We keep losing night-shift cleaning contracts in shopping centres, stations and hospitals because nobody can staff them. I want an autonomous floor scrubber-dryer that maps a hall, washes and dries it, then goes back to a dock to charge, drain and refill. We'll build the dock around the machine. Plan on 3,000 a year and a build cost of about €6,500.

It has to live in real buildings: no more than 780 mm wide, 900 long and 1,200 high, and able to turn round in a 1,200 mm aisle. Keep it under 165 kg empty so two people can get it up a van ramp. It carries 30 kg of water and runs three hours on a charge, on 24 V and never more than 1,200 W, then recharges in about two hours. I need 1,200 m² an hour at full tilt, with at least 20 kg pressing on the floor where it scrubs. The floor must be dry enough to walk on straight behind it, turns included. It will meet 7 % ramps and door strips 8 mm high.

Safety is not negotiable. It must stop before a stair edge, stop gently when it touches someone, and have a proper emergency stop to IEC 60947-5-1 in the usual 22 mm hole. When it dies in a corridor, someone has to be able to push it away by hand. Assume they'll shove with 300 N. Cleaners, not technicians, will change whatever wears on the floor, so no tools for that.

**Design reasoning**

## What the hall asks of it

Full of water the robot weighs 148 + 30 = 178 kg, or 1,746 N. A 7 % ramp takes 122 N, and rolling at 2 % another 35 N, so the drive must push 157 N. To clean 1,200 m²/h at 0.8 m/s the path must be at least 417 mm wide. Three hours from a 24 V, 60 Ah pack (1,440 Wh) allow 480 W on average.

## Fitting a wide path into a short machine

Two 230 mm disc brushes on 234 mm centres span 464 mm; the 4 mm between them is left to splayed bristles. They sit ahead of the drive axle. The squeegee wraps round behind them, so the drive tyres roll on dried floor. The dirty tank stands over the axle, the clean tank ahead of it, the battery low at the rear.

| Choice | Taken | Alternative | Why it loses |
|---|---|---|---|
| Brushes | two discs | one 464 mm disc | deck 234 mm longer: 812 becomes 1,046 mm, over 900 |
| Squeegee | between brushes and wheels | bar behind the tail | drive tyres run in the wet |
| Brush pressure | dead weight | spring giving the same 88 N | 88 N × 0.272 m = 24 N m, all the nose-down moment estimated at the worst load |
| Tanks | rotationally moulded | blow moulded | dearer moulds, spread over only 3,000 a year |

The far blade tip lies 349 mm out and 400 mm ahead of the axle, a radius of 531 mm. The robot therefore turns in 1,062 mm, or about 1,150 with the squeegee fully swung.

## Pressing on the floor without lifting the nose

A 15 mm steel plate weighs 9 kg and brings the deck to about 24 kg. Parallel links keep the deck level. Its actuator lifts through slots, so the deck follows the floor 10 mm down and 14 up. The actuator gives 750 N against about 240 N.

Each brush carries about 120 N at a mean radius of 88 mm. With 0.3 friction in the wet that is 3.2 N m; the gearmotor gives 4 N m continuously and 9 at peak, at 270 rpm.

## Wheels, sills and stairs

On the ramp each 300 mm wheel needs 157 × 0.15 / 2 = 11.8 N m. The gearmotor gives 17, and 35 at peak. At 380 degrees/s it drives 1.0 m/s.

The 20 mm shaft runs in two 6204 bearings 34 mm apart, with the wheel's middle 17 mm outside the outer one. With (1,746 − 380) / 2 = 683 N on a wheel and half of that sideways in a turn, the moment is 63 N m: 80 N/mm² in the shaft and about 2.5 kN on the outer bearing, well under its static rating of 6.55 kN. The shaft's fatigue at its collar's step and keyways is still to be worked out.

A rigid rear caster would lift the drive wheels off at a sill, so that one is sprung: 380 N and 12 N/mm.

At rated torque the full robot brakes at 227 / 178 = 1.27 m/s². From 1 m/s, with 0.1 s of delay, it stops in 0.49 m. Two floor sensors look 0.62 m ahead of the front caster.

## Drying through a turn

The blades reach 700 mm, 118 beyond the brush path on each side. The bar trails from a pivot over the deck and swings 15 degrees each way. Two guides centre it as it lifts. Its mounting slots are open, so a snagged bar breaks away. An 18 kPa blower draws through the dirty tank, where a float shuts the air off. A mop under the tail takes the last drips.

## Pieces and how they are made

The price aim keeps most of the structure to laser-cut, bent plate in a few thicknesses, with no casting tools.

| Pieces | Material | Process and what it asks |
|---|---|---|
| Frame, tray, deck, brackets | S235, mostly 2 to 8 mm | laser, brake, weld, powder; bend radius equals thickness |
| Handle | S235 tube 38 × 1.5 | bent, one radius |
| Squeegee arm, yoke, links, straps | stainless 304 | laser, bent or rolled |
| Squeegee bar | PA6-GF30 | injection moulded channel, walls near 3 mm |
| Hood, tail and front covers, console, lid | ABS, walls 3 to 4 mm | injection moulded; draft, slides at arches and handle holes |
| Windows and lenses | PC | moulded; rear pane die-cut |
| Tanks | HDPE, 5 and 7 mm | rotationally moulded, openings routed |
| Wheel shafts; housings, brush hubs | stainless 303; aluminium 6061 | turned |
| Blades, gaskets | natural rubber, foam | die-cut |
| Bumper | integral-skin foam | moulded with air-tube channels |

Motors, actuators, casters, pumps, blower, battery, computer, lidar and cameras are bought.

## A handle people will shove

At 300 N each handle post takes 150 N, 496 mm above its gusset: 74 N m, or 57 N/mm² in the 25 × 2 square tube. The 22 × 8 mm lug on top of it is stressed higher: 51 N m across its lower M8 thread, about 83 N/mm². Each end is held by two M8 screws 30 mm apart. At 16 kN and 0.15 friction they resist 72 N m against about 48. Hand levers release the wheel brakes; a switch on each then blocks the drive.

## Wires and water kept apart

Electronics stand in an aluminium box behind the tanks. A fan moves about 28 m³/h, which 90 W warm by 10 K. Looms run along the side plates, and those to the deck hang in loops. Pumps and valve sit on the bulkhead, below the tanks. Spilt filling water drains from a sealed well to the floor ahead of the squeegee.

## Assembly and service

Weld and coat the frame, then fit the rear caster, wheel drives, front caster, squeegee lift, deck, wheels and battery, in that order. Tanks, blower and electronics are built on their tray on a bench, lowered in and shimmed. Brushes, squeegee and mop pad follow, then the covers, the handle and last the docking door. For battery and fuses, the docking door and four screws free the tail cover; the fuses also lie behind a clear cover. Brushes hold by magnets, blades and support casters by knurled nuts, the mop by pockets.

## Check against the brief

- **Size:** met with the lid shut; 700 × 812 × 1,075 mm, or 720 × 828 with the squeegee fully swung, within 780 × 900 × 1,200.
- **Aisle:** met by geometry; 1,062 mm, or 1,150 at full swing. In 1,200 mm that leaves 25 mm a side, so steering accuracy is to be tested.
- **Mass:** met; 148 kg against 165, which leaves 17 for skids and taller tanks.
- **Water, 30 kg:** narrowly missed. Frame and drives carry it, but the clean tank holds about 30 L only to the brim, so a normal fill falls slightly short. Both tanks must grow 30 mm taller, since one flat clamp holds and seals them: over the clean one's 0.067 m² top that adds 2 L, and it lifts the hood and the electronics box's roof. Their new shapes, and the looms and hoses over the clamp, are still to be worked out.
- **Area:** met; 460 mm of brush at 1.0 m/s is about 1,660 m²/h against 1,200, before lanes overlap.
- **Brush load:** met; about 24 kg against 20.
- **Power:** met at the rated loads, 44.3 A or 1,063 W; for peaks the traction driver is capped at 430 W, 130 above its rated 300, and the tool driver at its rated 576. That makes 1,063 + 130 = 1,193 W of the 1,200 allowed, to be tested.
- **Three hours:** to be tested. At 3.2 N m the brushes take 181 W at their shafts, about 240 from the battery. With some 150 for drive, pumps and electronics, that leaves at most 90 of the 480 W, so the tool driver throttles the blower, which can take 280, to that. Drying is to be tested there.
- **Two-hour charge:** to be tested; 60 Ah at 35 A is 1.7 h before the taper.
- **Ramp:** met on torque with the tools up, 11.8 N m a wheel against 17. Scrubbing uphill leaves 70 N for the squeegee's drag; that and wet grip are to be tested.
- **8 mm strips:** to be tested. From standstill with tools up, the front caster may need about 385 N, above the rated 227 but under the 467 peak.
- **Stair edge:** to be tested. Forwards on the level the sums leave 0.13 m to spare, if the tyres grip. Down a ramp the rated torque leaves (227 − 122) / 178 = 0.59 m/s², which from 1 m/s would take 0.95 m. The controller therefore slows it to 0.7 m/s before a mapped ramp begins, and it stops in 0.49 m. While it is still mapping a hall, it keeps to 0.7 m/s throughout. Reverse is to be tested.
- **Touch stop:** not shown. From 1.0 m/s it runs on 0.49 m, and the bumper is only 20 mm deep at the nose. A slower speed near people or a deeper bumper must be worked out, then tested.
- **Mapping, docking and drying:** to be tested. Two charging strips and two water couplings face the dock.
- **Emergency stop:** met for the 22.3 mm hole, and it cuts the power to wheels, brushes, blower, actuators and pumps. The button's maker must still certify its contacts to IEC 60947-5-1.
- **300 N shove:** met on strength; even with it all on one side, the lug sees 166 N/mm² against S235's yield of 235. Its screws could then slip, at up to 96 N m against 72, so each joint needs a dowel or its true share worked out. The effort to roll a dead robot with its tools still on the floor is to be tested.
- **Tool-free wear parts:** met for brushes, blades and mop pad. The squeegee's small support casters are made to change by hand too: a knurled M8 nut locks each stem, where a hexagon one would need a spanner, and a 5 mm spacer on the stem keeps the blades' height. Whether the nuts hold fast and the stems turn by finger is to be tested. Missed for drive tyres and main casters, which need hex keys: they must get hand fixings, unless the buyer leaves them to technicians.
- **€6,500:** not costed; a priced parts list must come before release. Plate work, rotational moulding and bought drives serve it.

Still open: brushes stay 118 mm inside the overall width, so wall edges remain unscrubbed; that takes a side brush, or the buyer's word that they may be cleaned by hand. The suction hose is nearly taut with the squeegee 10 mm down, so its length must be settled with the swing added. Cooling is calculated and splash seals are only drawn; neither is proven until a heat run and a spray test.

Trade-offs I accept: nylon wings flex more than metal ones. The frame has some twenty plates to weld.

## It can still topple backwards

With wheels held, a backward pull from about 97 N may lift the nose; with the tools down it starts at about 23 N, for the first 10 mm. A 300 N pull could topple it onto someone, so safety is missed here. Two skids must catch the tail, more than 300 N × 1.06 m / 1,452 N = 0.22 m behind the empty robot's centre of gravity, taken with the nose up and the skids on the floor. Their ramp clearance is to be worked out, as are their way past the mop when it floats up and a seat stiffer than the floor plate's 5 mm rear edge. Then the pull must be tested.

The model that follows has neither the skids nor the taller tanks. The skids, the touch stop, the priced parts list and the test of the downhill stop hold up its release; both tanks must be settled before their moulds are ordered.

design.py (build123d, millimetres) builds the pieces and their assembly, and ends with product, the parts list, where each made piece names the folder of its shop programs. Its other words: bodies: what moves as one, the first standing still; joins: how the copies of a body hold; joints: a tree, each at 0 in the pose drawn; stops: copies that meet at the end of a range; loops: pins that close a linkage; rolls: how it runs on the floor; springs: their two ends; cables: drawn only; order: each copy with the way it comes from, and how far; show: about six seconds of the product at work; along: threaded on before the wire is fixed; carries: the load of its use; yearly: how many are made in a year; spec: the ratings, loads, sizes and flows of such a product; drives: what moves each axis; tools: tool points with their payload; harnesses: wires and cables with their ends, holds and runs, cut to length. Part 1 of 6:

FILE: design.py
"""Autonomous floor scrubber-dryer with two disc brushes, a wrap-round squeegee and a dust mop.

x points to its right, y forward, z up; the origin is on the floor under the middle of the drive axle.
"""

import math
from bisect import bisect
from functools import cache
from itertools import accumulate

from build123d import *


X, Y, Z = Vector(1, 0, 0), Vector(0, 1, 0), Vector(0, 0, 1)
SIDES, HANDS = (1, -1), ((1, "right"), (-1, "left"))
CUT = Mode.SUBTRACT
FAR = 1500
AHEAD = Plane((0, 0, 0), -X, Y)


def polar(r, degrees):
    return r * math.cos(math.radians(degrees)), r * math.sin(math.radians(degrees))


def tan(degrees):
    return math.tan(math.radians(degrees))


# ---------------------------------------------------------------- sizes of the skin
WALL, TRIM_WALL, PANE, BOND = 4, 3, 2, 0.1
SEAM_RAKE, RAKE = 16, 15  # the colour seam and the top fall toward the front
SEAM_Z, RIM_Z, SKIRT_Z = 640, 903, 124  # heights over the axle
SPLIT_Y, SPLIT_LEAN, TAIL_DRAFT = 225, 8, 2.4  # seam of tail and front cover
# Rows: height, half width, rear end, its fullness across and along, front end, its fullness across, rake.
BODY_ROWS = (
    (100, 315, -304, 5.2, 3.0, 446, 3.4, 0),
    (130, 316, -331, 5.9, 4.1, 447, 3.4, 0),
    (162, 317, -340, 6.3, 4.8, 448, 3.4, 0),
    (192, 317, -336, 6.1, 4.5, 449, 3.4, 0),
    (220, 317, -322, 5.3, 3.2, 450, 3.4, 0),
    (255, 316, -316, 5.1, 2.9, 450, 3.4, 0),
    (320, 309, -310, 5.1, 2.8, 449, 3.5, 2),
    (450, 287, -297, 5.6, 2.6, 444, 3.6, 7),
    (SEAM_Z, 268, -276, 6.0, 2.4, 432, 3.7, SEAM_RAKE),
    (665, 266, -274, 6.0, 2.4, 430, 3.7, SEAM_RAKE),
)
HOOD_ROWS = (
    (628, 269, -277, 6.0, 2.4, 433, 3.7, SEAM_RAKE),
    (692, 265, -274, 6.0, 2.4, 425, 3.7, 15),
    (718, 258, -266, 5.8, 2.4, 417, 3.7, 14.5),
    (800, 249, -253, 5.2, 2.3, 384, 3.5, 13),
    (867, 245, -246, 4.7, 2.2, 344, 3.2, 13.9),
    (RIM_Z, 243, -241, 4.3, 2.2, 296, 2.8, RAKE),
)
BUMPER_ROWS = tuple((z, w, 0, 2, 2, front, 2.7, 0) for z, w, front in ((104, 347, 467), (184, 350, 470), (264, 350, 470)))
BUMPER_Z, BUMPER_H, BUMPER_DRAFT, BUMPER_EDGE = 184, 156, 3, 8  # its height, taken over the axle, narrows toward the front
AIR_TUBE_Z, AIR_TUBE_D = (164, 206), 10
RIM_ROW, RIM_MID, RIM_H = (245, -251, 4.3, 2.2, 308, 2.8), 106, 12
LID_Y, LID_H, LID_EDGE, LID_OPEN = -68, 50, 14, 95
LID_ROW, LID_MID, LID_DISH = (180, LID_Y, 2.4, 2, 264, 2.4), 128, (108, 280, 240, 118)  # the dish: middle, width, length, corner
BRIM_ROW, BRIM_MID, BRIM_H = (197, LID_Y + LID_EDGE + 2, 6, 3.2, 200, 3), 60, 21  # the lid's low brim, over the corners of the filling well
DESK_Y, DESK_SIZE, DESK_R, DESK_H = -153, (262, 166), 36, 26  # the console behind the lid
TOP = Plane((0, 0, RIM_Z)).rotated((-RAKE, 0, 0))
SEAM = Plane((0, 0, SEAM_Z)).rotated((-SEAM_RAKE, 0, 0))
SPLIT = Plane((0, SPLIT_Y, 0), X, Y).rotated((SPLIT_LEAN, 0, 0))
SKIRT = Plane((0, 0, SKIRT_Z)).rotated((3, 0, 0))
FRONT_SKIRT = Plane((0, 0, SKIRT_Z + 15)).rotated((-3, 0, 0))  # leans for the mould's shut-off
BACK_LEAN = 5
BACK = Plane((0, -297, 472), X, -Y).rotated((-BACK_LEAN, 0, 0))  # the door's face, from its lower edge
DOOR_W, DOOR_H, DOOR_T = 250, 243, 12
DOOR_SCREWS = [(s * 102, 228) for s in SIDES]
DOOR_PEGS, PEG_D, PEG_HOLE = [(s * 102, 16) for s in SIDES], 7, 10
SERVICE_AT, SERVICE_SIZE, DOOR_GASKET = 135, (170, 190), (8, 12)  # the opening behind the door; its gasket's width and thickness
STRIP_L, STRIP_W, STRIP_T, STRIP_AT, STRIP_STUD = 166, 20, 3, (116, 62), 55
STUD_SPACER, STUD_WASHER, WELL_NUT_D = 11, 1.2, 9.6
EYE_L, EYE_W, EYE_R, EYE_AT = 94, 26, 12.5, 203  # the slot that the rear camera looks through
PANEL_W, PANEL_FROM, PANEL_TO, PANEL_DEEP, PANEL_FADE = 246, -230, -26, 8, 14
GROOVE_X, GROOVE_W, GROOVE_DEEP = 150, 24, 15
LENS_X, LENS_H, LENS_SLANT = 194, 46, 22
ARCH_R, ARCH_TOP = 159, 272
SLOT_W, SLOT_H, SCAN_Z = 490, 26, 268  # lidar slot
LOW_EYE_Z, HIGH_EYE_Z = 354, 772  # front cameras
HANDLE_D, HANDLE_WALL, HANDLE_LEAN = 38, 1.5, 37
BOW = Plane((0, -125, 793)).rotated((HANDLE_LEAN, 0, 0))  # the handle lies in its xz plane
HANDLE_X, HANDLE_WIDEST = 234, 134  # the bow's widest point
HANDLE_CORNER, HANDLE_TOE, HANDLE_LEG = 195, 12, 53  # each side's arc runs so many degrees below that point, then straight
LEG = Pos(HANDLE_X - HANDLE_CORNER, 0, HANDLE_WIDEST) * Rot(0, HANDLE_TOE, 0) * Pos(HANDLE_CORNER, 0, -HANDLE_LEG)  # the tube's right end, in the bow
GRIP_RING_AT, GRIP_RING_W = 50, 4  # degrees round each bend
SOCKET_D, SOCKET_TOP, SOCKET_PAD, SOCKET_AHEAD, SOCKET_T = 42, 36, 80, 5, 3  # its lip, and the oval that lies on the hood, seen along the leg
SOCKET_HOLE_AT, SOCKET_HOLE = 34, (46, 116)  # in the hood, from the side
TANG_W, TANG_IN, TANG_X, TANG_SCREWS, TANG_END = 33.8, 40, 213, (21, -9), 11  # its seat and screws, in the bow
POST_TOP, LUG_IN = 725, 40  # the lug's tongue goes so far into its post
STOP_Y, SCREEN_Y, SCREEN_W, SCREEN_H = -95, -172, 176, 110
SCREEN_BODY, SCREEN_DEEP, SCREEN_PLUG = (165, 100), 14, (-50, 5)  # 7 inch panel, 1024 x 600
STOP_HOLE = 22.3  # IEC 60947-5-1
CONSOLE_X = {"Stop button": 0, "Key switch": 48, "Beeper": -48}  # key and beeper
VENT_X, VENT_W, VENT_H = range(-165, 166, 66), 60, 5  # air inlets under the rim
SPRUE_HOLE, FRONT_GATE, HOOD_GATE_Y = 12, Vector(0, 449, 230), 80.5
HINGE_X, HINGE_PITCH, HINGE_REACH = 21, 26, {1: 22, -1: -3}  # under the lid; the screws of lid and console, from the pin
HINGE_Y, HINGE_Z = LID_Y + LID_EDGE, LID_H - LID_EDGE
RIM_SCREWS = [(s * 110, -150) for s in SIDES]
RIM_PEGS = [(s * x, y) for x, y in ((196, -75), (150, 246)) for s in SIDES]
HOOD_SCREWS = [(s * x, y) for x, y in ((178, 78), (152, 176)) for s in SIDES]
TAIL_SCREWS, TAIL_PEG = [(s * 60, 130) for s in SIDES], (237, 340)
SEAT_SCREWS = [(s * 22, 24) for s in SIDES]  # behind the door
TONGUES, TONGUE_W, TONGUE_L = {1: (300, 490), -1: (282, 470)}, 6, 12  # across the seam of front and tail cover
NOSE_SCREWS, WASHER_T = [(s * 180, z) for z in (315, 445) for s in SIDES], 1.6

# ---------------------------------------------------------------- sizes of the frame
PLATE, SHEET, THIN = 5, 4, 2
FRAME_X, FRAME_REAR, FRAME_FRONT, BULKHEAD_Y = 210, -178, 360, 58
FRAME_OUT, NOSE_Y, BAY_Y = FRAME_X + PLATE, FRAME_FRONT + SHEET, BULKHEAD_Y + SHEET
FLOOR_Z, TRAY_Z, TANK_TOP, CLAMP_Z, CLAMP_T = 200, 470, 809, 816, 5
FLOOR_TOP, TRAY_TOP, CLAMP_TOP = FLOOR_Z + PLATE, TRAY_Z + SHEET, CLAMP_Z + CLAMP_T
TRAY_SCREWS = [(y, 446) for y in (-80, 90, 260)]
TRAY_SHIM = 1.5
TRAY_X = FRAME_OUT + TRAY_SHIM + SHEET
BEAM_Z, BEAM_W, BEAM_H, BEAM_WALL, NOSE_W, NOSE_WAIST = 140, 30, 50, 3, 70, 54
LEAN, LEAN_FOOT, LEAN_AT = 20, 16, 48  # of the rear drop sensors and the lower camera
DROP_SCREW_X, CAMERA_SCREW_X, LIDAR_Y = 12, 22.5, 408
# The floor sensors' beams land 620 ahead of the front castor and outside both tyres; from 1 m/s the robot stands within 490, at rated torque and with 0.1 s of delay
SCOUT_FOOT, SCOUT_LEAN, SCOUT_ROLL, SCOUT_AT, SCOUT_SCREWS, SCOUT_WINDOW = (96, 452), 40, 25, 28, [(0, s * 19) for s in SIDES], (104, 434)
DOCK_Y, DOCK_Z, DOCK_PORTS, PORT_D = -274, 97, (72, 104), 16
MAST_X, MAST_Z, BOOM_Z, STOP_PLATE_H, THICK = 15, 186, 433, 20, 8
# Bridges for cable ties
LOOM_Z, LOOM_TIES = 412, (-100, 0, 125, 280)
FLOOR_TIES = [(x, -258) for x in (115, 0, -115)]
BULKHEAD_TIES = [(x, 226) for x in (-135, -60, 60, 125)]
NOSE_TIES, WINDOW_TIE, POST_TIES = [(0, 296), (190, 280), (-48, 412), (48, 412)], (-172, 362), (520, 600, 560, 490)
BOX_TIE_Y, BOX_TIE_Z, ROOF_TIES, ROOF_TIE_Y = (-173, -193), (505, 580), (-32, -160, 79, -62), -150
MOUNT_H = 5.5
TIE_MOUNTS = {  # stuck on where a plate has no room behind it: piece, place, way out of the face, way of the cable
    "flank": ("Right side plate", (FRAME_X, -147, 350), -X, Z),
    "fall": ("Left side plate", (-FRAME_X, 100, 340), X, Z),
    "boom1": ("Tank tray", (100, 198, TRAY_Z), -Z, X),
    "boom2": ("Tank tray", (-70, 172, TRAY_Z), -Z, X),
    "clamp1": ("Tank clamp", (-217, -20, CLAMP_TOP), Z, Y),
    "clamp2": ("Tank clamp", (-217, 120, CLAMP_TOP), Z, Y),
}

# ---------------------------------------------------------------- sizes of the running gear
PIN_PLAY = 0.5
LINK_GAP = 1 + PIN_PLAY / 2  # a bush's collar and its play
WHEEL_R, WHEEL_W, WHEEL_X, RIM_R, CAP_R = 150, 48, 245, 124, 119
AXLE_D, AXLE_KEY, COLLAR_D, BEARING_D, BEARING_W = 20, 6, 28, 47, 14  # 6204 bearings, DIN 6885 keys
SEAL_LEAD, SEAL_LEAD_ANGLE = 2.5, 25  # the lip's lead-in to DIN 3760
# Along the axle, outward from the side plate's outer face
AXLE_FROM, AXLE_TO, BEARING_AT, COLLAR_AT, HUB_AT, HUB_TO = -76, 77, (-4, 30), 44, 55, 78
AXLE_KEYS, KEY_L, CIRCLIP_D, CIRCLIP_W = (-42, 66), 18, 19, 1.3
KEY_FIT = 0.03  # DIN 6885, tight fit P9
AXLE_KEYWAY, AXLE_KEY_DEEP = AXLE_KEY - KEY_FIT, 3.5
AXLE_TAP, CENTRE_DEEP = 18, 3
HOUSING_D, HOUSING_L, HOUSING_FLANGE, HOUSING_T, HOUSING_PILOT, HOUSING_LAND = 62, 52, 96, 8, 56, 41
HOUSING_SCREWS = [(a * 28, b * 28) for a in SIDES for b in SIDES]
CAP_AT, CAP_SCREWS = 77, [polar(96, 90 + 120 * k) for k in range(3)]
MOTOR_AT, LEVER_Y, LEVER_T, LEVER_NECK, RELEASE, LOBE_R, BRAKE_D = -43, -182, 5, 40, 30, 31, 66
CASTER_Y, CASTER_H, CASTER_D, CASTER_TRAIL = (410, -95), 100, 75, 20
CASTER_SCREWS = [(a * 25, b * 21) for a in SIDES for b in SIDES]
# The rear castor is sprung, with its wheel on a trailing rocker, so that a sill lifts it. It presses with 380 N and gives 12 N/mm
SPRUNG_H, SPRUNG_D, SPRUNG_TRAIL, SPRUNG_SCREWS = FLOOR_Z - PLATE, 100, 32, [(a * 32, b * 22) for a in SIDES for b in SIDES]
ROCKER_AT, ROCKER_X, DROOP, BUMP = (26, 88), 19.5, 10, 11
COIL_D, COIL_WIRE, COIL_Z, COIL_H = 36, 6, 108, 70
GUARD_Y, GUARD_X, GUARD_SCREWS = -160, 316, [(-138, 98), (-120, 98)]
REAR_DROP_AT = (266, 98)  # it looks past the end of the mop

# ---------------------------------------------------------------- sizes of deck, squeegee and mop
BRUSH_D, BRUSH_X, DECK_Y, DECK_Z, DECK_R = 230, 117, 272, 70, 119
BRUSH_SCREWS = [polar(35, 45 + 90 * k) for k in range(4)]
BRUSH_SHAFT, BRUSH_KEY, HUB_Z, HUB_L, HUB_PILOT, HUB_D, HUB_PIN_R = 15, 5, 36, 28, 40, 70, 27.5
SHROUD_SCREWS = [(s * x, y) for s in SIDES for x, y in ((170, -65), (130, 85))]
NOZZLE_Y, SHROUD_Z, HUB_KEY_DEEP, DRIVE_PIN, MAGNET_H = -80, 28, 2.3, 8, 7
LINK_L, LINK_W, LINK_DROP, LINK_Y, LINK_Z, PIN_D, BUSH_D = 150, 26, 22, 237, (178, 243), 10, 12
PIVOT_Y, PIVOT_Z = LINK_Y - math.sqrt(LINK_L**2 - LINK_DROP**2), [z + LINK_DROP for z in LINK_Z]
PIN_HOLE = PIN_D + 0.2
LUG_Y, ACTUATOR_Z, HANGER_Z = 325, 450, 253
LIFT, SINK, FLOAT = 40, 10, 24  # the stroke of 50 above and below the floor; in its slot a tool then follows the floor 10 down and 14 up
EYE_D = 22
WEIGHT_T, WEIGHT_SCREWS, HUB_ROOM = 15, [(a * 50, b * 45) for a in SIDES for b in SIDES], 92
WEIGHT_Z = DECK_Z - WEIGHT_T
SWING, SWING_D, SWING_SPIGOT, SWING_BORE, SWING_L = 15, 16, 14, 18, 70
ARM_Z, ARM_W, ARM_DROP_Y, CAM_W, CAM_Z = 131, 80, 118, 164, 80
ARM_TOP = ARM_Z + THICK
GUIDE_X, GUIDE_Y, GUIDE_Z, GUIDE_D, GUIDE_L = 93, 100, 128, 25, 40
BLADE_T, STRAP_T, BAR_Z, BAR_H, BAR_DRAFT = 3, 1.5, 27, 18, 0.4
# The bar hugs the deck, and only its wings turn out from under the bumper, to 700 over the rear blade's points.
BAR_Y, BAR_W, BAR_MID_W, BAR_FRONT_R, BLADE_POINT, POINT_H = 44.5, 14, 35, 100, 34, 4
BAR_RUN = ((16, 280, 30), (30, 150, 54), (127, 50, -60), (20, 0, 0))  # its rear face from the middle: a straight, then a bend's radius and degrees
BAR_BOLTS, BAND_HOLE, BOLT_NECK = ((1, 15), (2, 70), (3, 10)), 6, 5  # on which straight, and how far before its end
NOTCHES, NOTCH_W, NOTCH_H = (50, 130, 230, 330, 400), 6, 8  # from the middle; the water passes the front blade there
BAR_TOP, LUG_W, LUG_H, CUSHION_H, CUSHION_FREE = BAR_Z + BAR_H, 17, 8, 9, 10
LUG_TOP = BAR_TOP + LUG_H
YOKE_Z, YOKE_Y, YOKE_W, KNOB_AT, KNOB_SLEEVE = LUG_TOP + CUSHION_H, 59, 32, (213, 131), 14
KNOBS = [(s * KNOB_AT[0], KNOB_AT[1]) for s in SIDES]
YOKE_TOP = YOKE_Z + THICK
THROAT_Y, THROAT_D, THROAT_PAD, THROAT_SEAL, SPIGOT_L, SPIGOT_LEAN = 62, 28, 48, 12, 40, 42
BAR_WALL, BAR_ROOF = 3, 3.5  # a channel, open to the floor
INSERT_D, INSERT_BOSS = 9, 17  # heat-set inserts M8 x 8
SPIGOT = Plane((0, THROAT_Y, YOKE_TOP)).rotated((SPIGOT_LEAN, 0, 0))
SUPPORTS = [(s * x, y, s * turn, reach) for x, y, turn, reach in ((88, 22, 0, 55), (254, 399, -136, 42)) for s in SIDES]  # castors, and the way and length of their lugs
SUPPORT_D, SUPPORT_TRAIL, SUPPORT_SPACER, LAY_OVER = 25, 8, 5, 3  # the blades bend over until the castors carry the bar
MOP_W, MOP_DEEP, MOP_Y, MOP_T, MOP_KNOB_X, MOP_KNOB_Y = 550, 120, -220, 10, 145, -233
CRADLE_X, MOP_PIVOT, MOP_STOP_R, MOP_FLOAT = 128, (-100, 135), 36, 10
MOP_ARM_X, MOP_DROP = CRADLE_X + LINK_GAP, 4

# ---------------------------------------------------------------- sizes of tanks and plumbing
DIRTY_WALL, TUNNELS, TUNNEL_D = 7, [(s * 66, 630) for s in SIDES], 40  # two kiss-offs tie its long walls together against the blower's 18 kPa
CLEAN_WALL, TANK_EDGE, TANK_MOUTH, PORT_HOLE, FILTER_HOLE, BUNG_BRIM = 5, 14, 90, 20, 60, 2
PIPE_D, PIPE_WALL, PIPE_L, INLET_L, DRAIN_L, CUFF_L = 32, 2, 330, 318, 24, 20
INLET_Z, INLET_BEND, INLET_KNEE = TRAY_Z - 18, 30, 6  # the suction hose hangs in one bow between its leaning spigot and this angled cuff
PIPE_HOLE, CUFF_D, CUFF_BORE = PIPE_D + 0.2, PIPE_D + 8, PIPE_D - 2
AIR_HOSE_D = 34  # its bore is 28, like that of throat and pipes
TUBE_D, DOSING_TUBE_D = 10, 6  # in push-in fittings
WELL_HOSE_D, WELL_HOSE_BORE, WELL_THREAD, WELL_TAIL = 16, 12, 11, 22
BUNG_D, PORT_STEM, PORT_BOSS, FILTER_D, GROMMET_LIP = 80, 14, 5, 54, 2
DIRTY_PLAN = [(240, -125, 84, 82, 40), (230, -121, 82)]  # foot and top: half width, rear, front, rear and front corners
CLEAN_PLAN = [(254, 96, 362, 40, 152), (231, 98, 274, 38, 122)]
NECK_D, NECK_EDGE, NECK_ROOT, TANK_GAP_Y, FLUTE_X = 112, 6, 1.5, 90, 56
DIRTY_NECK, CLEAN_NECK = ((28, 10), 172, 840), ((0, 170), 0, 830)  # middle, straight length, rim
RETURN_AT, VENT_AT, FILLER_AT, FILLER_SCREWS = (164, 140), (80, 214), (-148, 0), [(0, s * 33) for s in SIDES]
RISERS, WELL_DRAIN_AT = {"recycle": (-FLUTE_X, TANK_GAP_Y), "detergent": (-130, TANK_GAP_Y), "vent": (-157, TANK_GAP_Y)}, (FLUTE_X, TANK_GAP_Y + 4)
FILLER_PORTS = {"detergent": (12, 25), "vent": (-12, 36)}
INLET_AT, BLOWER_AT, DRAIN_AT, TIE_RODS = (0, 15), (118, -12), (-36, -37), [(s * 100, TANK_GAP_Y) for s in SIDES]
FILTERS, FLOAT_D, FLOAT_AT, FLOAT_TURN, CAGE_L = [(s * 102, 156) for s in SIDES], 50, 56, 67, 100
FLOAT_RISE = round(CAGE_L - 3 - FLOAT_D / 2 - math.sqrt(FLOAT_D**2 - PIPE_D**2) / 2, 1)
WELL, WELL_WALL, TANK_GASKET = [(206, -60), (206, 160), (112, 260)], 12, 10
DIRTY_PORTS = {"recycle": (-165, -10), "drain": (-95, -10), "dirty level": (-135, -62)}
CLEAN_PORTS = {"fill": (38, 160), "feed": (108, 160), "clean level": (-130, 200)}
BLOWER_EARS, BLOWER_TOP, BOBBIN_H = [polar(75, a) for a in (45, 135, 270)], 468, 18
GASKET, SLEEVE = (52, 80, 9), (106, 126, 70)  # bore, outside, height
EXHAUST_ANGLE, EXHAUST_R, EXHAUST_DROP, STUB_AT, STUB_Z, STUB_L = 208, 86, 75, (82, -37), 130, 100
PUMP_X, PUMP_Z, PUMP_SCREWS, EAR_T = {"recycle": -152, "drain": -82, "feed": 95, "dosing": 165}, 325, [(s * 27, -18) for s in SIDES], 5
VALVE_AT, VALVE_SCREWS = (42, 335), [(19, -10), (19, 12)]
WATER_SCREWS = [p for x in PUMP_X.values() for p in ((x + u, PUMP_Z + v) for u, v in PUMP_SCREWS)] + [(VALVE_AT[0] + u, VALVE_AT[1] + v) for u, v in VALVE_SCREWS]
DRAIN_HOSE_D, DRAIN_BORE, DRAIN_DROP = 31, 25, 15  # the pull-out hose; its axis lies so far below the stub
VALVE_HALF, VALVE_TAIL, HOLDER_FOOT, HOLDER_T = 22, 26, 17, 0.7
HOLDER_AT = Vector(-83, -295, 132)  # on the dock bracket's ear
DRAIN_VALVE_AT = HOLDER_AT + Vector(-HOLDER_FOOT, 0, VALVE_HALF + VALVE_TAIL / 2)
CANISTER, CANISTER_CAP = (-198, -62, -72, 50), (-130, -20)

# ---------------------------------------------------------------- sizes of the electrics
BATTERY_L, BATTERY_W, BATTERY_H, BATTERY_Y, BATTERY_SCREW_X = 330, 172, 215, -166, 184
BATTERY_PAD, STRAP_Z = 3, FLOOR_TOP + BATTERY_H + 2
BOX_X, BOX_Y, BOX_TOP, BOX_DEEP, STANDOFF_H = 180, -131, CLAMP_Z - 2 * THIN, 74, 8
BOX = Plane((0, BOX_Y, 0), X, -Y)  # the face that the electronics stand on
BOX_SCREWS, ROOF_SCREWS = [(x, -150) for x in (-150, -50, 50, 150)], [(s * 110, -150) for s in SIDES]
DRIVER_AT, DRIVER_SIZE = [(112, 560), (112, 660)], (120, 80, 32)
COMPUTER_AT, COMPUTER_SIZE = (-108, 742), (130, 110, 42)
FUSE_AT, CONTACTOR_AT, CHARGE_FUSE_AT = (4, 560), (0, 640), (-85, 502)
STUD_AT, STUD_Z, NUT_H, LUG_T, CONE_T, FOOT_T = {"Main fuse": 22, "Contactor": 32}, 16, 4.7, 1, 1.2, 4
EARS = {"Main fuse": [(0, s * 38) for s in SIDES], "Contactor": [(s * 28, 0) for s in SIDES]}
CONTROL_AT, CONTROL_SIZE = (-108, 596), (130, 140)
POWER_AT, POWER_SIZE, BOARD_T = (70, 760), (200, 80), 1.6
TERMINALS, TERMINAL_H = {"J1": (-90, -18), "J8": (-70, -22), "J2": (-28, -22), "J3": (-10, 20)}, 8.5
TERMINAL_PINS, TERMINAL_HOLE = [(a * 4.435, b * 4.435) for a in (-1, 0, 1) for b in (-1, 0, 1)], 1.85  # as on the terminal's data sheet
ROOF_CORNER, CLINCH_HOLE = [(BOX_X + THIN, -206), (133, -245)], 5.4
ROOF_WAYS, SIDE_WAY = {"camera": (-153, -200), "screen": (-98, -200), "beeper": (-64, -205), "stop": (-34, -205), "key": (84, -205)}, (-186, 745)
SHIELD_Z, SHIELD_HALF, SHIELD_WING = (497, BOX_TOP), 132, 35  # the electronics' cover; its wings slant to the box's sides
SHIELD_LEG = (BOX_X - SHIELD_HALF) / math.cos(math.radians(SHIELD_WING))
SHIELD_TAB, SHIELD_SCREWS, SHIELD_WINDOW = (594, 652, 23), [(-193, 606), (-193, 640)], (-84, 50, 17)
# The fan passes about 28 m3/h, which 90 W warm by 10 K
FAN_AT, FAN_SIZE, FAN_H, FAN_BORE, FAN_PITCH, FAN_GASKET, KERB_H = (25, -180), 80, 25, 76, 71.5, (72, 88, 10), 4
DUCT_Z = CLAMP_Z + FAN_H + FAN_GASKET[2] - 3
RAIL_H, RAIL_SEAT, RAIL_SCREWS, LED_W = 30, 38, [(0, s * 9.5) for s in SIDES], 10
RAIL_BENDS = {1: ((17, 69), (-13, 170)), -1: ((-15, 44), (-20, 28))}  # of the light rail, forward and rearward of its post: degrees outward, leg
POST, POST_Y, CAMERA_POST_Y = 25, -131, -236
POST_X = TRAY_X - POST / 2
LIDAR_SCREWS = [(a * 27, b * 21) for a in SIDES for b in SIDES]
BROW_Y, AIR_SWITCH_X, AIR_SWITCH_Y, AIR_SWITCH_SCREWS = 291, 245, 354, [(0, s * 34) for s in SIDES]


# ================================================================ features
def block(x0, x1, y0, y1, z0, z1, mode=Mode.ADD, on=Plane.XY, r=0):
    """A pad or pocket between limits, with corners of radius r."""
    with BuildSketch(on.offset(min(z0, z1))) as plan:
        with Locations(((x0 + x1) / 2, (y0 + y1) / 2)):
            RectangleRounded(abs(x1 - x0), abs(y1 - y0), r) if r else Rectangle(abs(x1 - x0), abs(y1 - y0))
    extrude(plan.sketch, abs(z1 - z0), dir=on.z_dir, mode=mode)


def boss(at, way, d, length, mode=Mode.ADD, draft=0):
    """A round boss from a point along a way; draft narrows it."""
    foot = Plane(Vector(at), z_dir=way)
    add(Solid.make_cone(d / 2, d / 2 - length * tan(draft), length, foot) if draft else Solid.make_cylinder(d / 2, length, foot), mode=mode)


def stalk(at, way, d, length, draft, mode=Mode.ADD):
    """A drafted boss that runs into a lofted face, which only a spline skin meets cleanly."""
    add(Solid.make_cone(d / 2, d / 2 - length * tan(draft), length, Plane(Vector(at), z_dir=way)).transform_geometry(Matrix()), mode=mode)


def bore(at, way, d, length, draft=0):
    boss(at, way, d, length, CUT, draft)


def wedge(on, at, w, h, r, start, end, draft, mode=Mode.ADD, edge=0):
    """A round-cornered pad or pocket, w by h at the level start, that narrows by the draft toward the level end; edge rounds it at the start."""
    less = abs(end - start) * tan(draft)
    ends = []
    for level, inset in ((start, 0), (end, less)):
        with BuildSketch(on.offset(level)) as plan:
            with Locations(at):
                RectangleRounded(w - 2 * inset, h - 2 * inset, max(r - inset, 0.5))
        ends.append(plan.sketch.face())
    with BuildPart(mode=Mode.PRIVATE) as pad:
        loft(ends, ruled=True)
        if edge:
            fillet(edges_on(pad, on.offset(start)), edge)
    add(pad.part, mode=mode)


def edges_on(part, plane):
    return [e for e in part.edges() if all(abs(plane.to_local_coords(e @ k).Z) < 0.01 for k in (0, 0.3, 0.5, 1))]


def beyond(on, level=0, way=1, mode=Mode.ADD):
    """All that lies on one side of a plane."""
    block(-FAR, FAR, -FAR, FAR, level, level + way * FAR, mode, on)


def prism(on, corners, start, end, mode=Mode.ADD, r=0):
    with BuildSketch(on.offset(start)) as plan:
        Polygon(*corners, align=None)
        if r:
            fillet(plan.vertices(), r)
    extrude(plan.sketch, end - start, dir=on.z_dir, mode=mode)


def turned(profile, mode=Mode.ADD):
    """Revolves (radius, z) corners about z."""
    with BuildSketch(Plane.XZ) as half:
        Polygon(*profile, align=None)
    revolve(half.sketch, Axis.Z, mode=mode)


def holes(d, places):
    """Round holes in the open sketch."""
    with Locations(*places):
        Circle(d / 2, mode=CUT)


def flange(middle, out, up, width, t, leg, angle=90):
    """A bend of inside radius t and its straight leg; middle lies on the sheet's edge, on the inside face.
    Gives the leg's end as (middle, out, up), for a further bend."""
    side = Plane(Vector(middle), out, out.cross(up))
    way, normal = Vector(*polar(1, angle)), Vector(*polar(1, angle + 90))
    inner = Vector(0, t) - normal * t
    with BuildSketch(side) as section:
        with BuildLine():
            CenterArc((0, t), t, -90, angle)
            CenterArc((0, t), 2 * t, -90, angle)
            Polyline(inner, inner + way * leg, inner + way * leg - normal * t, inner - normal * t)
            Line((0, 0), (0, -t))
        make_face()
    extrude(section.sketch, width / 2, both=True)
    return side.from_local_coords(inner + way * leg), out * way.X + up * way.Y, out * normal.X + up * normal.Y


# ================================================================ lofted bodies
def half_points(row, side, mid=None, count=16):
    """Evenly spaced points round the front (1) or rear (-1) half of a row, from right to left."""
    z, half, rear, across, along, front, full, rake = row
    if mid is None:
        mid = (SPLIT_Y - z * tan(SPLIT_LEAN)) / (1 - tan(SPLIT_LEAN) * tan(rake))
    end, across, along = (front, full, 2) if side > 0 else (rear, across, along)
    fine = []
    for k in range(601):
        c, s = polar(1, 0.3 * k)
        rise = abs(s) ** (2 / along) if 0 < k < 600 else 0
        y = mid + (end - mid) * rise
        draft = abs(y - mid) * tan(1) + (side < 0) * TAIL_DRAFT * (1 - math.exp(-abs(y - mid) / 80))
        fine.append(((half - draft) * math.copysign(abs(c) ** (2 / across), c), y, z - y * tan(rake)))
    run, points = [0, *accumulate(math.dist(a, b) for a, b in zip(fine, fine[1:]))], []
    for k in range(1, count):
        i = bisect(run, s := run[-1] * k / count) - 1
        share = (s - run[i]) / (run[i + 1] - run[i])
        points.append(Vector(fine[i]) * (1 - share) + Vector(fine[i + 1]) * share)
    return [Vector(fine[0]), *points, Vector(fine[-1])]


def section(row, side, mid):
    """A row's outline: one half, with draft where it ends, or both."""
    edges = []
    for s in (side,) if side else SIDES:
        points = half_points(row, s, mid)
        lean, step = -tan({1: 1.2, 0: 0, -1: 2.9}[side]), (points[1] - points[0]).length
        ways = [Vector(lean, way * s, -way * s * tan(row[7])).normalized() * step for way in SIDES]
        edges.append(Edge.make_spline(points, ways, parameters=list(range(len(points))), scale=False))
    return Wire(edges + [Edge.make_line(points[-1], points[0])] * abs(side))


def even(rows, count):
    """Rows at even steps, on curves that pass through the given ones and never overshoot them."""
    steps = [math.hypot(b[0] - a[0], b[1] - a[1]) for a, b in zip(rows, rows[1:])]
    rates = [[(v - u) / h for u, v in zip(a, b)] for a, b, h in zip(rows, rows[1:], steps)]
    slopes = [rates[0], *([2 * p * q / (p + q) if p * q > 0 else 0 for p, q in zip(a, b)] for a, b in zip(rates, rates[1:])), rates[-1]]
    out = []
    for i in range(count):
        s, k = i * sum(steps) / (count - 1), 0
        while k < len(steps) - 1 and s > steps[k]:
            s, k = s - steps[k], k + 1
        t, h = s / steps[k], steps[k]
        weights = ((1 + 2 * t) * (1 - t) ** 2, t * t * (3 - 2 * t), t * (1 - t) ** 2 * h, t * t * (t - 1) * h)
        out.append([sum(w * v for w, v in zip(weights, column)) for column in zip(rows[k], rows[k + 1], slopes[k], slopes[k + 1])])
    return out


@cache
def body(rows, inset=0, side=0, mid=None, count=32):
    """A smooth solid through the rows, inset by a wall; side 1 is its front half, -1 its rear half."""
    rows, laid = even(rows, count), []
    for k, row in enumerate(rows):
        below, above, new = rows[max(k - 1, 0)], rows[min(k + 1, count - 1)], list(row)
        for i, inward in ((1, -1), (2, 1), (5, -1)):
            run = above[i] - below[i]
            rise = above[0] - below[0] - (i > 1) * run * tan(row[7])
            new[i] += inward * inset * math.hypot(run, rise) / (above[0] - below[0])
        laid.append(section(new, side, mid))
    return Solid.make_loft(laid)


def cap(row, mid, foot, top, edge, inset=0):
    """A flat-topped body with 4 degrees of draft and a round upper edge, inset by a wall."""
    half, rear, across, along, front, full = row
    levels = [(foot, inset - (top - edge - foot) * tan(4))]
    levels += [(top - edge + up, edge - out) for out, up in (polar(edge - inset, a) for a in (4, 20, 36, 52, 68))]
    levels += [(top - inset, edge - (edge - inset) * tan(11))]
    return body(tuple((z, half - less, rear + less, across, along, front - less, full, 0) for z, less in levels), mid=mid, count=12)


# ================================================================ covers
# Each cover is its skin, which the cavity forms, less its room, which the core forms.
def back_pockets(grow):
    """The door's seat, the sunk panel and the two grooves; grown by the wall for their inside."""
    wide, length = 1.4 * grow, DOOR_H - 18 - PANEL_FROM
    with BuildPart() as pockets:
        wedge(BACK, (0, (PANEL_FROM + PANEL_TO) / 2 - 5), PANEL_W - 6 + wide, PANEL_TO - PANEL_FROM + 10 + wide, 10 + grow, -PANEL_DEEP - grow, 8, -20, edge=WALL / 2 + grow)
        beyond(Plane(BACK.location * Pos(0, PANEL_FROM) * Rot(-PANEL_FADE, 0, 0)), -grow, -1, CUT)  # the panel runs out into the bulge
        wedge(BACK, (0, DOOR_H), DOOR_W + 3 + 2 * grow, 2 * DOOR_H + 3 + 2 * grow, 10 + grow, -DOOR_T - grow, 8, -8, edge=1.5 + grow)
        for s in SIDES:
            wedge(BACK, (s * GROOVE_X, PANEL_FROM + length / 2), GROOVE_W - 8 + wide, length + wide, 5 + grow / 2, -GROOVE_DEEP - grow, 4, -20, edge=WALL / 2 + grow)
    add(pockets.part, mode=CUT)


def lens_band(s, grow, mode=Mode.ADD):
    corners = [(LENS_X - grow - LENS_SLANT, LENS_H), (LENS_X + LENS_SLANT - grow, -LENS_H - grow), (400, -LENS_H - grow), (400, LENS_H)]
    prism(Plane(SEAM.origin, X, -SEAM.y_dir), [(s * x, z) for x, z in corners], -400, 400, mode)


def wheel_arch(s):
    """What a side slide takes out of the tail cover."""
    with BuildPart() as arch:
        for x, grow in ((FRAME_X + 30, -1), (FRAME_X + 190, 3)):
            with BuildSketch(Plane.YZ.offset(s * x)) as opening:
                with Locations((0, WHEEL_R)):
                    Circle(ARCH_R + grow)
                    Rectangle(2 * (ARCH_R + grow), WHEEL_R - 45, align=(Align.CENTER, Align.MAX))
                with Locations((0, ARCH_TOP + grow)):
                    Rectangle(FAR, FAR, align=(Align.CENTER, Align.MIN), mode=CUT)
                fillet(opening.vertices().group_by(Axis.Y)[-1], 60)
        loft(ruled=True)
    return arch.part


def seam_ribs(side, tongues=False):
    """Ribs inside a cover's wings, or the tongues that they end in, which reach behind the other cover's edge."""
    inside, made = body(BODY_ROWS, WALL, side), []
    for z in TONGUES[side]:
        y = SPLIT_Y - z * tan(SPLIT_LEAN)
        wall = max(p.X for p, _ in inside.find_intersection_points(Axis((0, y + side, z), X)))
        reach = 5 + max(side * (p.Y - y) for p, _ in inside.find_intersection_points(Axis((wall - TONGUE_W, y, z - 4), (-tan(0.6), side, 0))))
        # Each end: how far from the seam, its inner and outer edge, half its thickness
        ends = [(4, 0.2 - TONGUE_W, -0.3, 1.1), (-TONGUE_L, 0.6 - TONGUE_W, -1.6, 0.8)] if tongues else [(-1, -TONGUE_W, 2, 1.2), (reach, -TONGUE_W - reach * tan(0.6), 2, 1.2 + reach * tan(0.55))]
        for s in SIDES:
            made.append(Solid.make_loft([Wire.make_polygon([(s * (wall + x), y + side * far, z + h) for x, h in ((a, -t), (b, -t), (b, t), (a, t))]) for far, a, b, t in ends], ruled=True))
    return made


@cache
def tail_skin():
    with BuildPart() as skin:
        add(body(BODY_ROWS, side=-1))
        back_pockets(0)
        with BuildPart(mode=CUT):
            for x, z in TAIL_SCREWS:
                stalk((x, DOCK_Y - SHEET - TRIM_WALL, z), -Y, 14, 70, draft=-1.5)
    return skin.part


def tail_room():
    seat = BACK.offset(-DOOR_T)
    with BuildPart() as room:
        add(body(BODY_ROWS, WALL, -1))
        back_pockets(WALL)
        with BuildPart(mode=CUT):
            add(seam_ribs(-1))
            for x, z in TAIL_SCREWS:
                stalk((x, DOCK_Y - SHEET, z), -Y, 19, 70, draft=-1.5)
                bore((x, DOCK_Y - SHEET, z), -Y, 6.8, TRIM_WALL + 1, draft=2)
            for s in SIDES:
                tip = (s * TAIL_PEG[0], FRAME_REAR + 12, TAIL_PEG[1])
                stalk(tip, -Y, PORT_STEM - 0.5, 130, draft=-1)
                stalk(tip, -Y, 9, 130, draft=0.55, mode=CUT)
        with BuildPart():
            wedge(seat, (0, SERVICE_AT), *SERVICE_SIZE, 12, -WALL - 1, 1, 10)
            for on, places, d in ((seat, DOOR_SCREWS, WELL_NUT_D + 1), (seat, SEAT_SCREWS, 8.2), (seat, DOOR_PEGS, PEG_HOLE + 1)):
                for u, v in places:
                    boss(on.from_local_coords((u, v, -WALL - 1)), on.z_dir, d, WALL + 2, draft=6)
            for s in SIDES:
                lens_band(s, BOND)
            beyond(SEAM, -0.5)
            beyond(SKIRT, way=-1)
            beyond(SPLIT, -0.5)
    return room.part


def make_tail_cover():
    with BuildPart() as cover:
        add(tail_skin())
        add(tail_room(), mode=CUT)
        for s in SIDES:
            add(wheel_arch(s), mode=CUT)
        add(seam_ribs(-1, tongues=True))
    return cover.part


def lens_skin():
    with BuildPart() as skin:
        add(body(BODY_ROWS, side=-1))
        lens_band(1, 0, Mode.INTERSECT)
    return skin.part


def lens_room():
    with BuildPart() as room:
        add(body(BODY_ROWS, WALL, -1))
        beyond(SEAM, -0.5)
        beyond(SPLIT, -0.5)
    return room.part


@cache
def make_right_tail_lens():
    with BuildPart() as lens:
        add(lens_skin())
        add(lens_room(), mode=CUT)
    return lens.part


def make_left_tail_lens():
    with BuildPart() as lens:
        mirror(make_right_tail_lens(), Plane.YZ)
    return lens.part


@cache
def front_skin():
    with BuildPart() as skin:
        add(body(BODY_ROWS, side=1))
        with BuildPart(mode=CUT):
            for x, z in NOSE_SCREWS:
                stalk((x, FRAME_FRONT + SHEET + TRIM_WALL, z), Y, 14, 90, draft=-1.5)
            beyond(SEAM, -0.5)
    return skin.part


def air_switch_face(s):
    return Plane((s * AIR_SWITCH_X, AIR_SWITCH_Y, sum(AIR_TUBE_Z) / 2), -X, Y)


def front_room():
    with BuildPart() as room:
        add(body(BODY_ROWS, WALL, 1))
        with BuildPart(mode=CUT):
            for x, z in NOSE_SCREWS:
                stalk((x, FRAME_FRONT + SHEET, z), Y, 19, 90, draft=-1.5)
                bore((x, FRAME_FRONT + SHEET, z), Y, 6.8, TRIM_WALL + 1, draft=2)
            for at in (air_switch_face(s).from_local_coords(screw) for s in SIDES for screw in AIR_SWITCH_SCREWS):
                stalk(at, Y, 8.5, 50, draft=-1)
                stalk(at, Y, 3.4, 50, draft=0.55, mode=CUT)
            add(seam_ribs(1))
        with BuildPart():
            wedge(AHEAD, (0, SCAN_Z), SLOT_W, SLOT_H + 4, 12, 340, 460, 1)
            wedge(AHEAD, (0, LOW_EYE_Z), 156, 80, 14, 420, 460, 3)
            for s in SIDES:
                wedge(AHEAD, (s * SCOUT_WINDOW[0], SCOUT_WINDOW[1]), 44, 44, 12, 420, 460, 3)
            for at in ((s * AIR_SWITCH_X, z) for s in SIDES for z in AIR_TUBE_Z):
                wedge(AHEAD, at, 14, 11, 4, 360, 410, 1)
            beyond(FRONT_SKIRT, way=-1)
            beyond(SPLIT, 0.5, -1)
    return room.part


def make_front_cover():
    with BuildPart() as cover:
        add(front_skin())
        add(front_room(), mode=CUT)
        add(seam_ribs(1, tongues=True))
        bore(FRONT_GATE + Y * 5, -Y, SPRUE_HOLE, 15)
    return cover.part


def face_window_skin():
    with BuildPart() as skin:
        for y, grow in ((395, 0.7), (460, 0)):
            with BuildSketch(Plane.XZ.offset(-y)) as shield:
                Polygon((-105 - grow, 300 - grow), (105 + grow, 300 - grow), (150 + grow, 495 + grow), (-150 - grow, 495 + grow), align=None)
                fillet(shield.vertices(), 40)
        loft(ruled=True)
        add(body(BODY_ROWS, -PANE - 1, 1), mode=Mode.INTERSECT)
    return skin.part


def make_face_window():
    with BuildPart() as window:
        add(face_window_skin())
        add(body(BODY_ROWS, -BOND, 1), mode=CUT)
    return window.part


def brow_window_skin():
    with BuildPart() as skin:
        wedge(AHEAD, (0, HIGH_EYE_Z - 22), 216, 112, 34, 290, 420, 0.6)
        add(body(HOOD_ROWS, -PANE - 1, count=24), mode=Mode.INTERSECT)
    return skin.part


def make_brow_window():
    with BuildPart() as window:
        add(brow_window_skin())
        add(body(HOOD_ROWS, -BOND, count=24), mode=CUT)
    return window.part


def bumper_room():
    with BuildPart() as room:
        for z in AIR_TUBE_Z:
            block(-FAR, FAR, 0, FAR, z - AIR_TUBE_D / 2 - 1, z + AIR_TUBE_D / 2 + 1)
        add(body(BODY_ROWS, 1 - AIR_TUBE_D, 1), mode=Mode.INTERSECT)
        add(body(BODY_ROWS, -BOND, 1))
        beyond(SPLIT, 0.5, -1)
    return room.part


def bumper_faces():
    return [Plane((0, 0, BUMPER_Z + s * BUMPER_H / 2), X, Z * s).rotated((-s * BUMPER_DRAFT, 0, 0)) for s in SIDES]


@cache
def bumper_skin():
    with BuildPart() as skin:
        add(body(BUMPER_ROWS, side=1, count=6))
        for face in bumper_faces():
            beyond(face, mode=CUT)
        fillet([max(edges_on(skin, face), key=lambda e: e.length) for face in bumper_faces()], BUMPER_EDGE)
    return skin.part


def make_front_bumper():
    """Integral-skin foam with square ends, and two channels for the air tubes."""
    with BuildPart() as bumper:
        add(bumper_skin())
        add(bumper_room(), mode=CUT)
    return bumper.part


@cache
def hood_skin():
    with BuildPart() as skin:
        add(body(HOOD_ROWS, count=24))
        with BuildPart():  # a kerb keeps spilt water out of the air duct
            boss((*FAN_AT, RIM_Z + 20), Z, FAN_GASKET[0] + 12, 50, draft=1)
            beyond(TOP, KERB_H, mode=CUT)
        with BuildPart(mode=CUT):
            boss((*FAN_AT, DUCT_Z), Z, FAN_GASKET[0], 130, draft=-1)
            for x, y in HOOD_SCREWS:
                boss((x, y, CLAMP_TOP + WALL), Z, 15, 100, draft=-1.5)
    return skin.part


def hood_room():
    with BuildPart() as room:
        add(body(HOOD_ROWS, WALL, count=24))
        beyond(TOP, -WALL, mode=CUT)
        fillet(edges_on(room, TOP.offset(-WALL)), WALL / 2)
        with BuildPart(mode=CUT):
            boss((*FAN_AT, DUCT_Z), Z, FAN_GASKET[0] + 2 * TRIM_WALL, 130, draft=-1)
            for x, y in HOOD_SCREWS:
                boss((x, y, CLAMP_TOP), Z, 20, 100, draft=-1.5)
                bore((x, y, CLAMP_TOP), Z, 6.2, WALL + 1, draft=2)
        with BuildPart():
            for y, w, h, r in ((12, 350, 116, 30), (166, 280, 150, 64)):  # over each tank
                wedge(TOP, (0, y), w, h, r, -WALL - 1, 1, 14)
            for places, d in ((RIM_SCREWS + RIM_PEGS, 6.8), ([(x, STOP_Y) for x in CONSOLE_X.values()] + [(SCREEN_PLUG[0], SCREEN_Y + SCREEN_PLUG[1])], 27)):
                for x, y in places:
                    boss(TOP.from_local_coords((x, y, -WALL - 1)), TOP.z_dir, d, WALL + 2, draft=13)
            wedge(Plane.XY, (0, 352), 124, 52, 12, HIGH_EYE_Z - 70, HIGH_EYE_Z + 40, 2)  # for the upper camera
            beyond(SEAM, 0.5, -1)
    return room.part


def socket_hole(s):
    """What a side slide takes out of the hood for the handle's end."""
    inner = HANDLE_X - 64
    with BuildPart() as hole:
        wedge(Plane(BOW.origin, BOW.y_dir, X), (0, SOCKET_HOLE_AT), *SOCKET_HOLE, 22, s * inner, s * (inner + 150), -0.7)
    return hole.part


def make_hood():
    with BuildPart() as hood:
        add(hood_skin())
        add(hood_room(), mode=CUT)
        for s in SIDES:
            add(socket_hole(s), mode=CUT)
        bore(TOP.from_local_coords((0, HOOD_GATE_Y, -1.5)) + Z * 6, -Z, SPRUE_HOLE, 12)
    return hood.part


def make_seam_seal():
    """An L of sponge round the hood's edge. Its foot, drawn free, is squeezed from 1.4 to 1 on the lower covers."""
    with BuildPart() as seal:
        for inset, top in ((1, 0.5), (WALL + BOND, 7)):
            with BuildPart():
                add(body(HOOD_ROWS, inset, count=24))
                block(-FAR, FAR, -FAR, FAR, -0.9, top, Mode.INTERSECT, SEAM)
        add(body(HOOD_ROWS, WALL + 2, count=24), mode=CUT)
    return seal.part


def make_seat_seal():
    """Bridges from the seam's seal to the top edge of the door's sunk seat."""
    with BuildPart() as seal:
        add(body(HOOD_ROWS, WALL + 2 + BOND, count=24))
        block(-DOOR_W / 2 - 10, DOOR_W / 2 + 10, -300, -268, -2.5, 5.5, Mode.INTERSECT, SEAM)
    return seal.part


def hinge_holes(way):
    return [(s * HINGE_X + k * HINGE_PITCH / 2, HINGE_Y + HINGE_REACH[way]) for s in SIDES for k in SIDES]


@cache
def console_skin(inset=0):
    (w, h), deck = DESK_SIZE, Plane.XY.offset(RIM_H - inset)
    with BuildPart() as skin:
        add(cap(RIM_ROW, RIM_MID, -4, RIM_H, 9, inset))
        wedge(Plane.XY, (0, DESK_Y), w - 4 - 2 * inset, h - 4 - 2 * inset, DESK_R - inset, DESK_H - inset, 4, -5, edge=5 - inset)
        fillet(skin.faces().filter_by(deck).sort_by(Axis.Z)[1].inner_wires()[0].edges(), 1.5 + inset)
    return skin.part

def console_room():
    with BuildPart() as room:
        add(console_skin(TRIM_WALL))
        beyond(Plane.XY, way=-1)
        for x, y in RIM_SCREWS:
            bore((x, y, 0), Z, 8, DESK_H, draft=-0.6)
            boss((x, y, 0), Z, 3.5, DESK_H - TRIM_WALL, draft=0.5)
        for x, y in RIM_PEGS:
            bore((x, y, 0), Z, 8, RIM_H, draft=-0.6)
            boss((x, y, 0), Z, 3.3, RIM_H - 2.5, draft=0.5)
        for x, y in hinge_holes(-1):
            boss((x, y, RIM_H - 4), Z, 4.9, 5, draft=3)
        wedge(Plane.XY, (0, 16), 356, 116, 46, RIM_H - 4, RIM_H + 1, 3)  # over the tanks
        wedge(Plane.XY, (0, 160), 280, 140, 64, RIM_H - 4, RIM_H + 1, 3)
        for x, y in HOOD_SCREWS:  # for the driver
            boss((x, y / math.cos(math.radians(RAKE)) - 2, RIM_H - 4), Z, 18, 5, draft=3)
        wedge(Plane.XY, (0, SCREEN_Y), SCREEN_BODY[0] + 2, SCREEN_BODY[1] + 2, 3, DESK_H - 4, DESK_H + 1, 3)
        for x in VENT_X:
            wedge(Plane.XY, (x, -225), VENT_W, 130, 1, -1, VENT_H, 5)
    return room.part


def make_console():
    """The dark rim round the top, with the raised console behind the lid."""
    with BuildPart() as console:
        add(console_skin())
        add(console_room(), mode=CUT)
        for x in CONSOLE_X.values():
            bore((x, STOP_Y, DESK_H), -Z, STOP_HOLE, 5)
    return console.part


@cache
def lid_skin(inset=0):
    y, w, h, r = LID_DISH
    with BuildPart() as skin:
        add(cap(LID_ROW, LID_MID, 4, LID_H, LID_EDGE, inset))
        add(cap(BRIM_ROW, BRIM_MID, 6, BRIM_H, 6, inset))
        wedge(Plane.XY, (0, y), w + inset, h + inset, r + inset / 2, LID_H - inset + 1, LID_H - inset - 2, 60, CUT)
    return skin.part


def lid_underside():
    """All below the lid's rim. Behind the hinges the rim rises, so that it swings clear of the console."""
    with BuildPart() as under:
        prism(Plane.YZ, [(400, RIM_H), (400, -60), (-200, -60), (-200, HINGE_Z - 3), (LID_Y + 5, HINGE_Z - 3), (HINGE_Y, RIM_H)], -FAR, FAR)
    return under.part


def lid_room():
    with BuildPart() as room:
        add(lid_skin(TRIM_WALL))
        for y, w in ((30, 260), (105, 315), (180, 280)):  # ribs
            wedge(Plane.XY, (0, y), w, 2, 0.9, LID_H - 2, LID_H - 13, 1, CUT)
        for x, y in hinge_holes(1):
            bore((x, y, HINGE_Z - 2), Z, 8, LID_EDGE, draft=-1)
            boss((x, y, HINGE_Z - 2), Z, 3.4, LID_EDGE + 2 - TRIM_WALL, draft=0.5)
        prism(Plane.XZ, [(-50, 0), (50, 0), (40, RIM_H + 10), (-40, RIM_H + 10)], -300, -200)  # finger notch
        add(lid_underside())
    return room.part


def make_lid():
    with BuildPart() as lid:
        add(lid_skin())
        add(lid_room(), mode=CUT)
    return lid.part


def door_skin():
    with BuildPart() as skin:
        wedge(Plane.XY, (0, DOOR_H / 2), DOOR_W, DOOR_H, 9, -DOOR_T, 0, 2)
        fillet(skin.edges().group_by(Axis.Z)[-1], 3)
        wedge(Plane.XY, (0, EYE_AT), EYE_L + 1, EYE_W + 1, EYE_W / 2, -PANE - 2, 1, -10, CUT)
    return skin.part


def door_room():
    with BuildPart() as room:
        wedge(Plane.XY, (0, DOOR_H / 2), DOOR_W - 2 * TRIM_WALL, DOOR_H - 2 * TRIM_WALL, 6, -DOOR_T, -TRIM_WALL, 2)
        wedge(Plane.XY, (0, EYE_AT), EYE_L + 6, EYE_W + 6, EYE_W / 2 + 2, -PANE - 2 - TRIM_WALL, 0, -10, CUT)
        fillet(edges_on(room, Plane.XY.offset(-TRIM_WALL)), TRIM_WALL / 2)
        beyond(Plane.XY, -DOOR_T, -1)
        wedge(Plane.XY, (0, EYE_AT), EYE_L - 8, EYE_W - 7, 8, -9, 0, 2)
        for u, v in DOOR_SCREWS:
            bore((u, v, -DOOR_T + 1), Z, 10, DOOR_T, draft=-1)
            boss((u, v, -DOOR_T), Z, 5.8, DOOR_T + 1, draft=0.6)
        for v in STRIP_AT:
            for s in SIDES:
                boss((s * STRIP_STUD, v, -TRIM_WALL - 1), Z, STUD_SPACER + 0.8, TRIM_WALL + 2, draft=1)
    return room.part


def peg(at, length):
    """A hollow peg that a grommet grips."""
    boss(at, -Z, PEG_D, length, draft=0.6)
    bore(Vector(at) - Z * length, Z, 3.4, length, draft=0.6)


@cache
def make_docking_door():
    with BuildPart() as door:
        add(door_skin())
        add(door_room(), mode=CUT)
        for u, v in DOOR_PEGS:
            peg((u, v, -TRIM_WALL), DOOR_T + 5)
    return door.part


def door_gasket_edges():
    """Width, height and corner radius of its outline and of its opening."""
    return [(SERVICE_SIZE[0] + 2 * more, SERVICE_SIZE[1] + 2 * more, 12 + more) for more in (1 + DOOR_GASKET[0], 1)]


def make_door_gasket():
    """Soft foam, drawn free: the door squeezes it from 12 to 9."""
    with BuildPart() as gasket:
        with BuildSketch():
            for sizes, mode in zip(door_gasket_edges(), (Mode.ADD, CUT)):
                RectangleRounded(*sizes, mode=mode)
        extrude(amount=DOOR_GASKET[1])
    return gasket.part


def hood_at_socket(inset):
    return Plane(BOW.location * LEG).to_local_coords(body(HOOD_ROWS, inset, count=24))


@cache
def make_right_handle_socket():
    """A soft oval that lies flat on the hood, with a lip round the tube; it carries no load.
    It waits further up the bow while the tang's screws are driven, and is then pushed down over them."""
    with BuildPart() as socket:
        stalk((0, SOCKET_AHEAD, -140), Z, SOCKET_PAD + 2.5, 240, draft=0.6)
        add(hood_at_socket(-SOCKET_T - BOND), mode=Mode.INTERSECT)
        stalk((0, 0, SOCKET_TOP), -Z, SOCKET_D, 130, draft=-0.6)
        add(hood_at_socket(-BOND), mode=CUT)
        stalk((0, 0, SOCKET_TOP + 10), -Z, HANDLE_D + 0.4, 150, draft=0.55, mode=CUT)
    return socket.part


def make_left_handle_socket():
    with BuildPart() as socket:
        mirror(make_right_handle_socket(), Plane.XZ)
    return socket.part


def handle_end(s):
    """An end of the tube, in the bow: z runs up its leg, x outward."""
    return Rot(0, 0, 90 - 90 * s) * LEG


def round_bow(s, angle):
    """On a side's arc, so many degrees above the widest point."""
    return Rot(0, 0, 90 - 90 * s) * Pos(HANDLE_X - HANDLE_CORNER, 0, HANDLE_WIDEST) * Rot(0, -angle, 0) * Pos(HANDLE_CORNER, 0, 0)
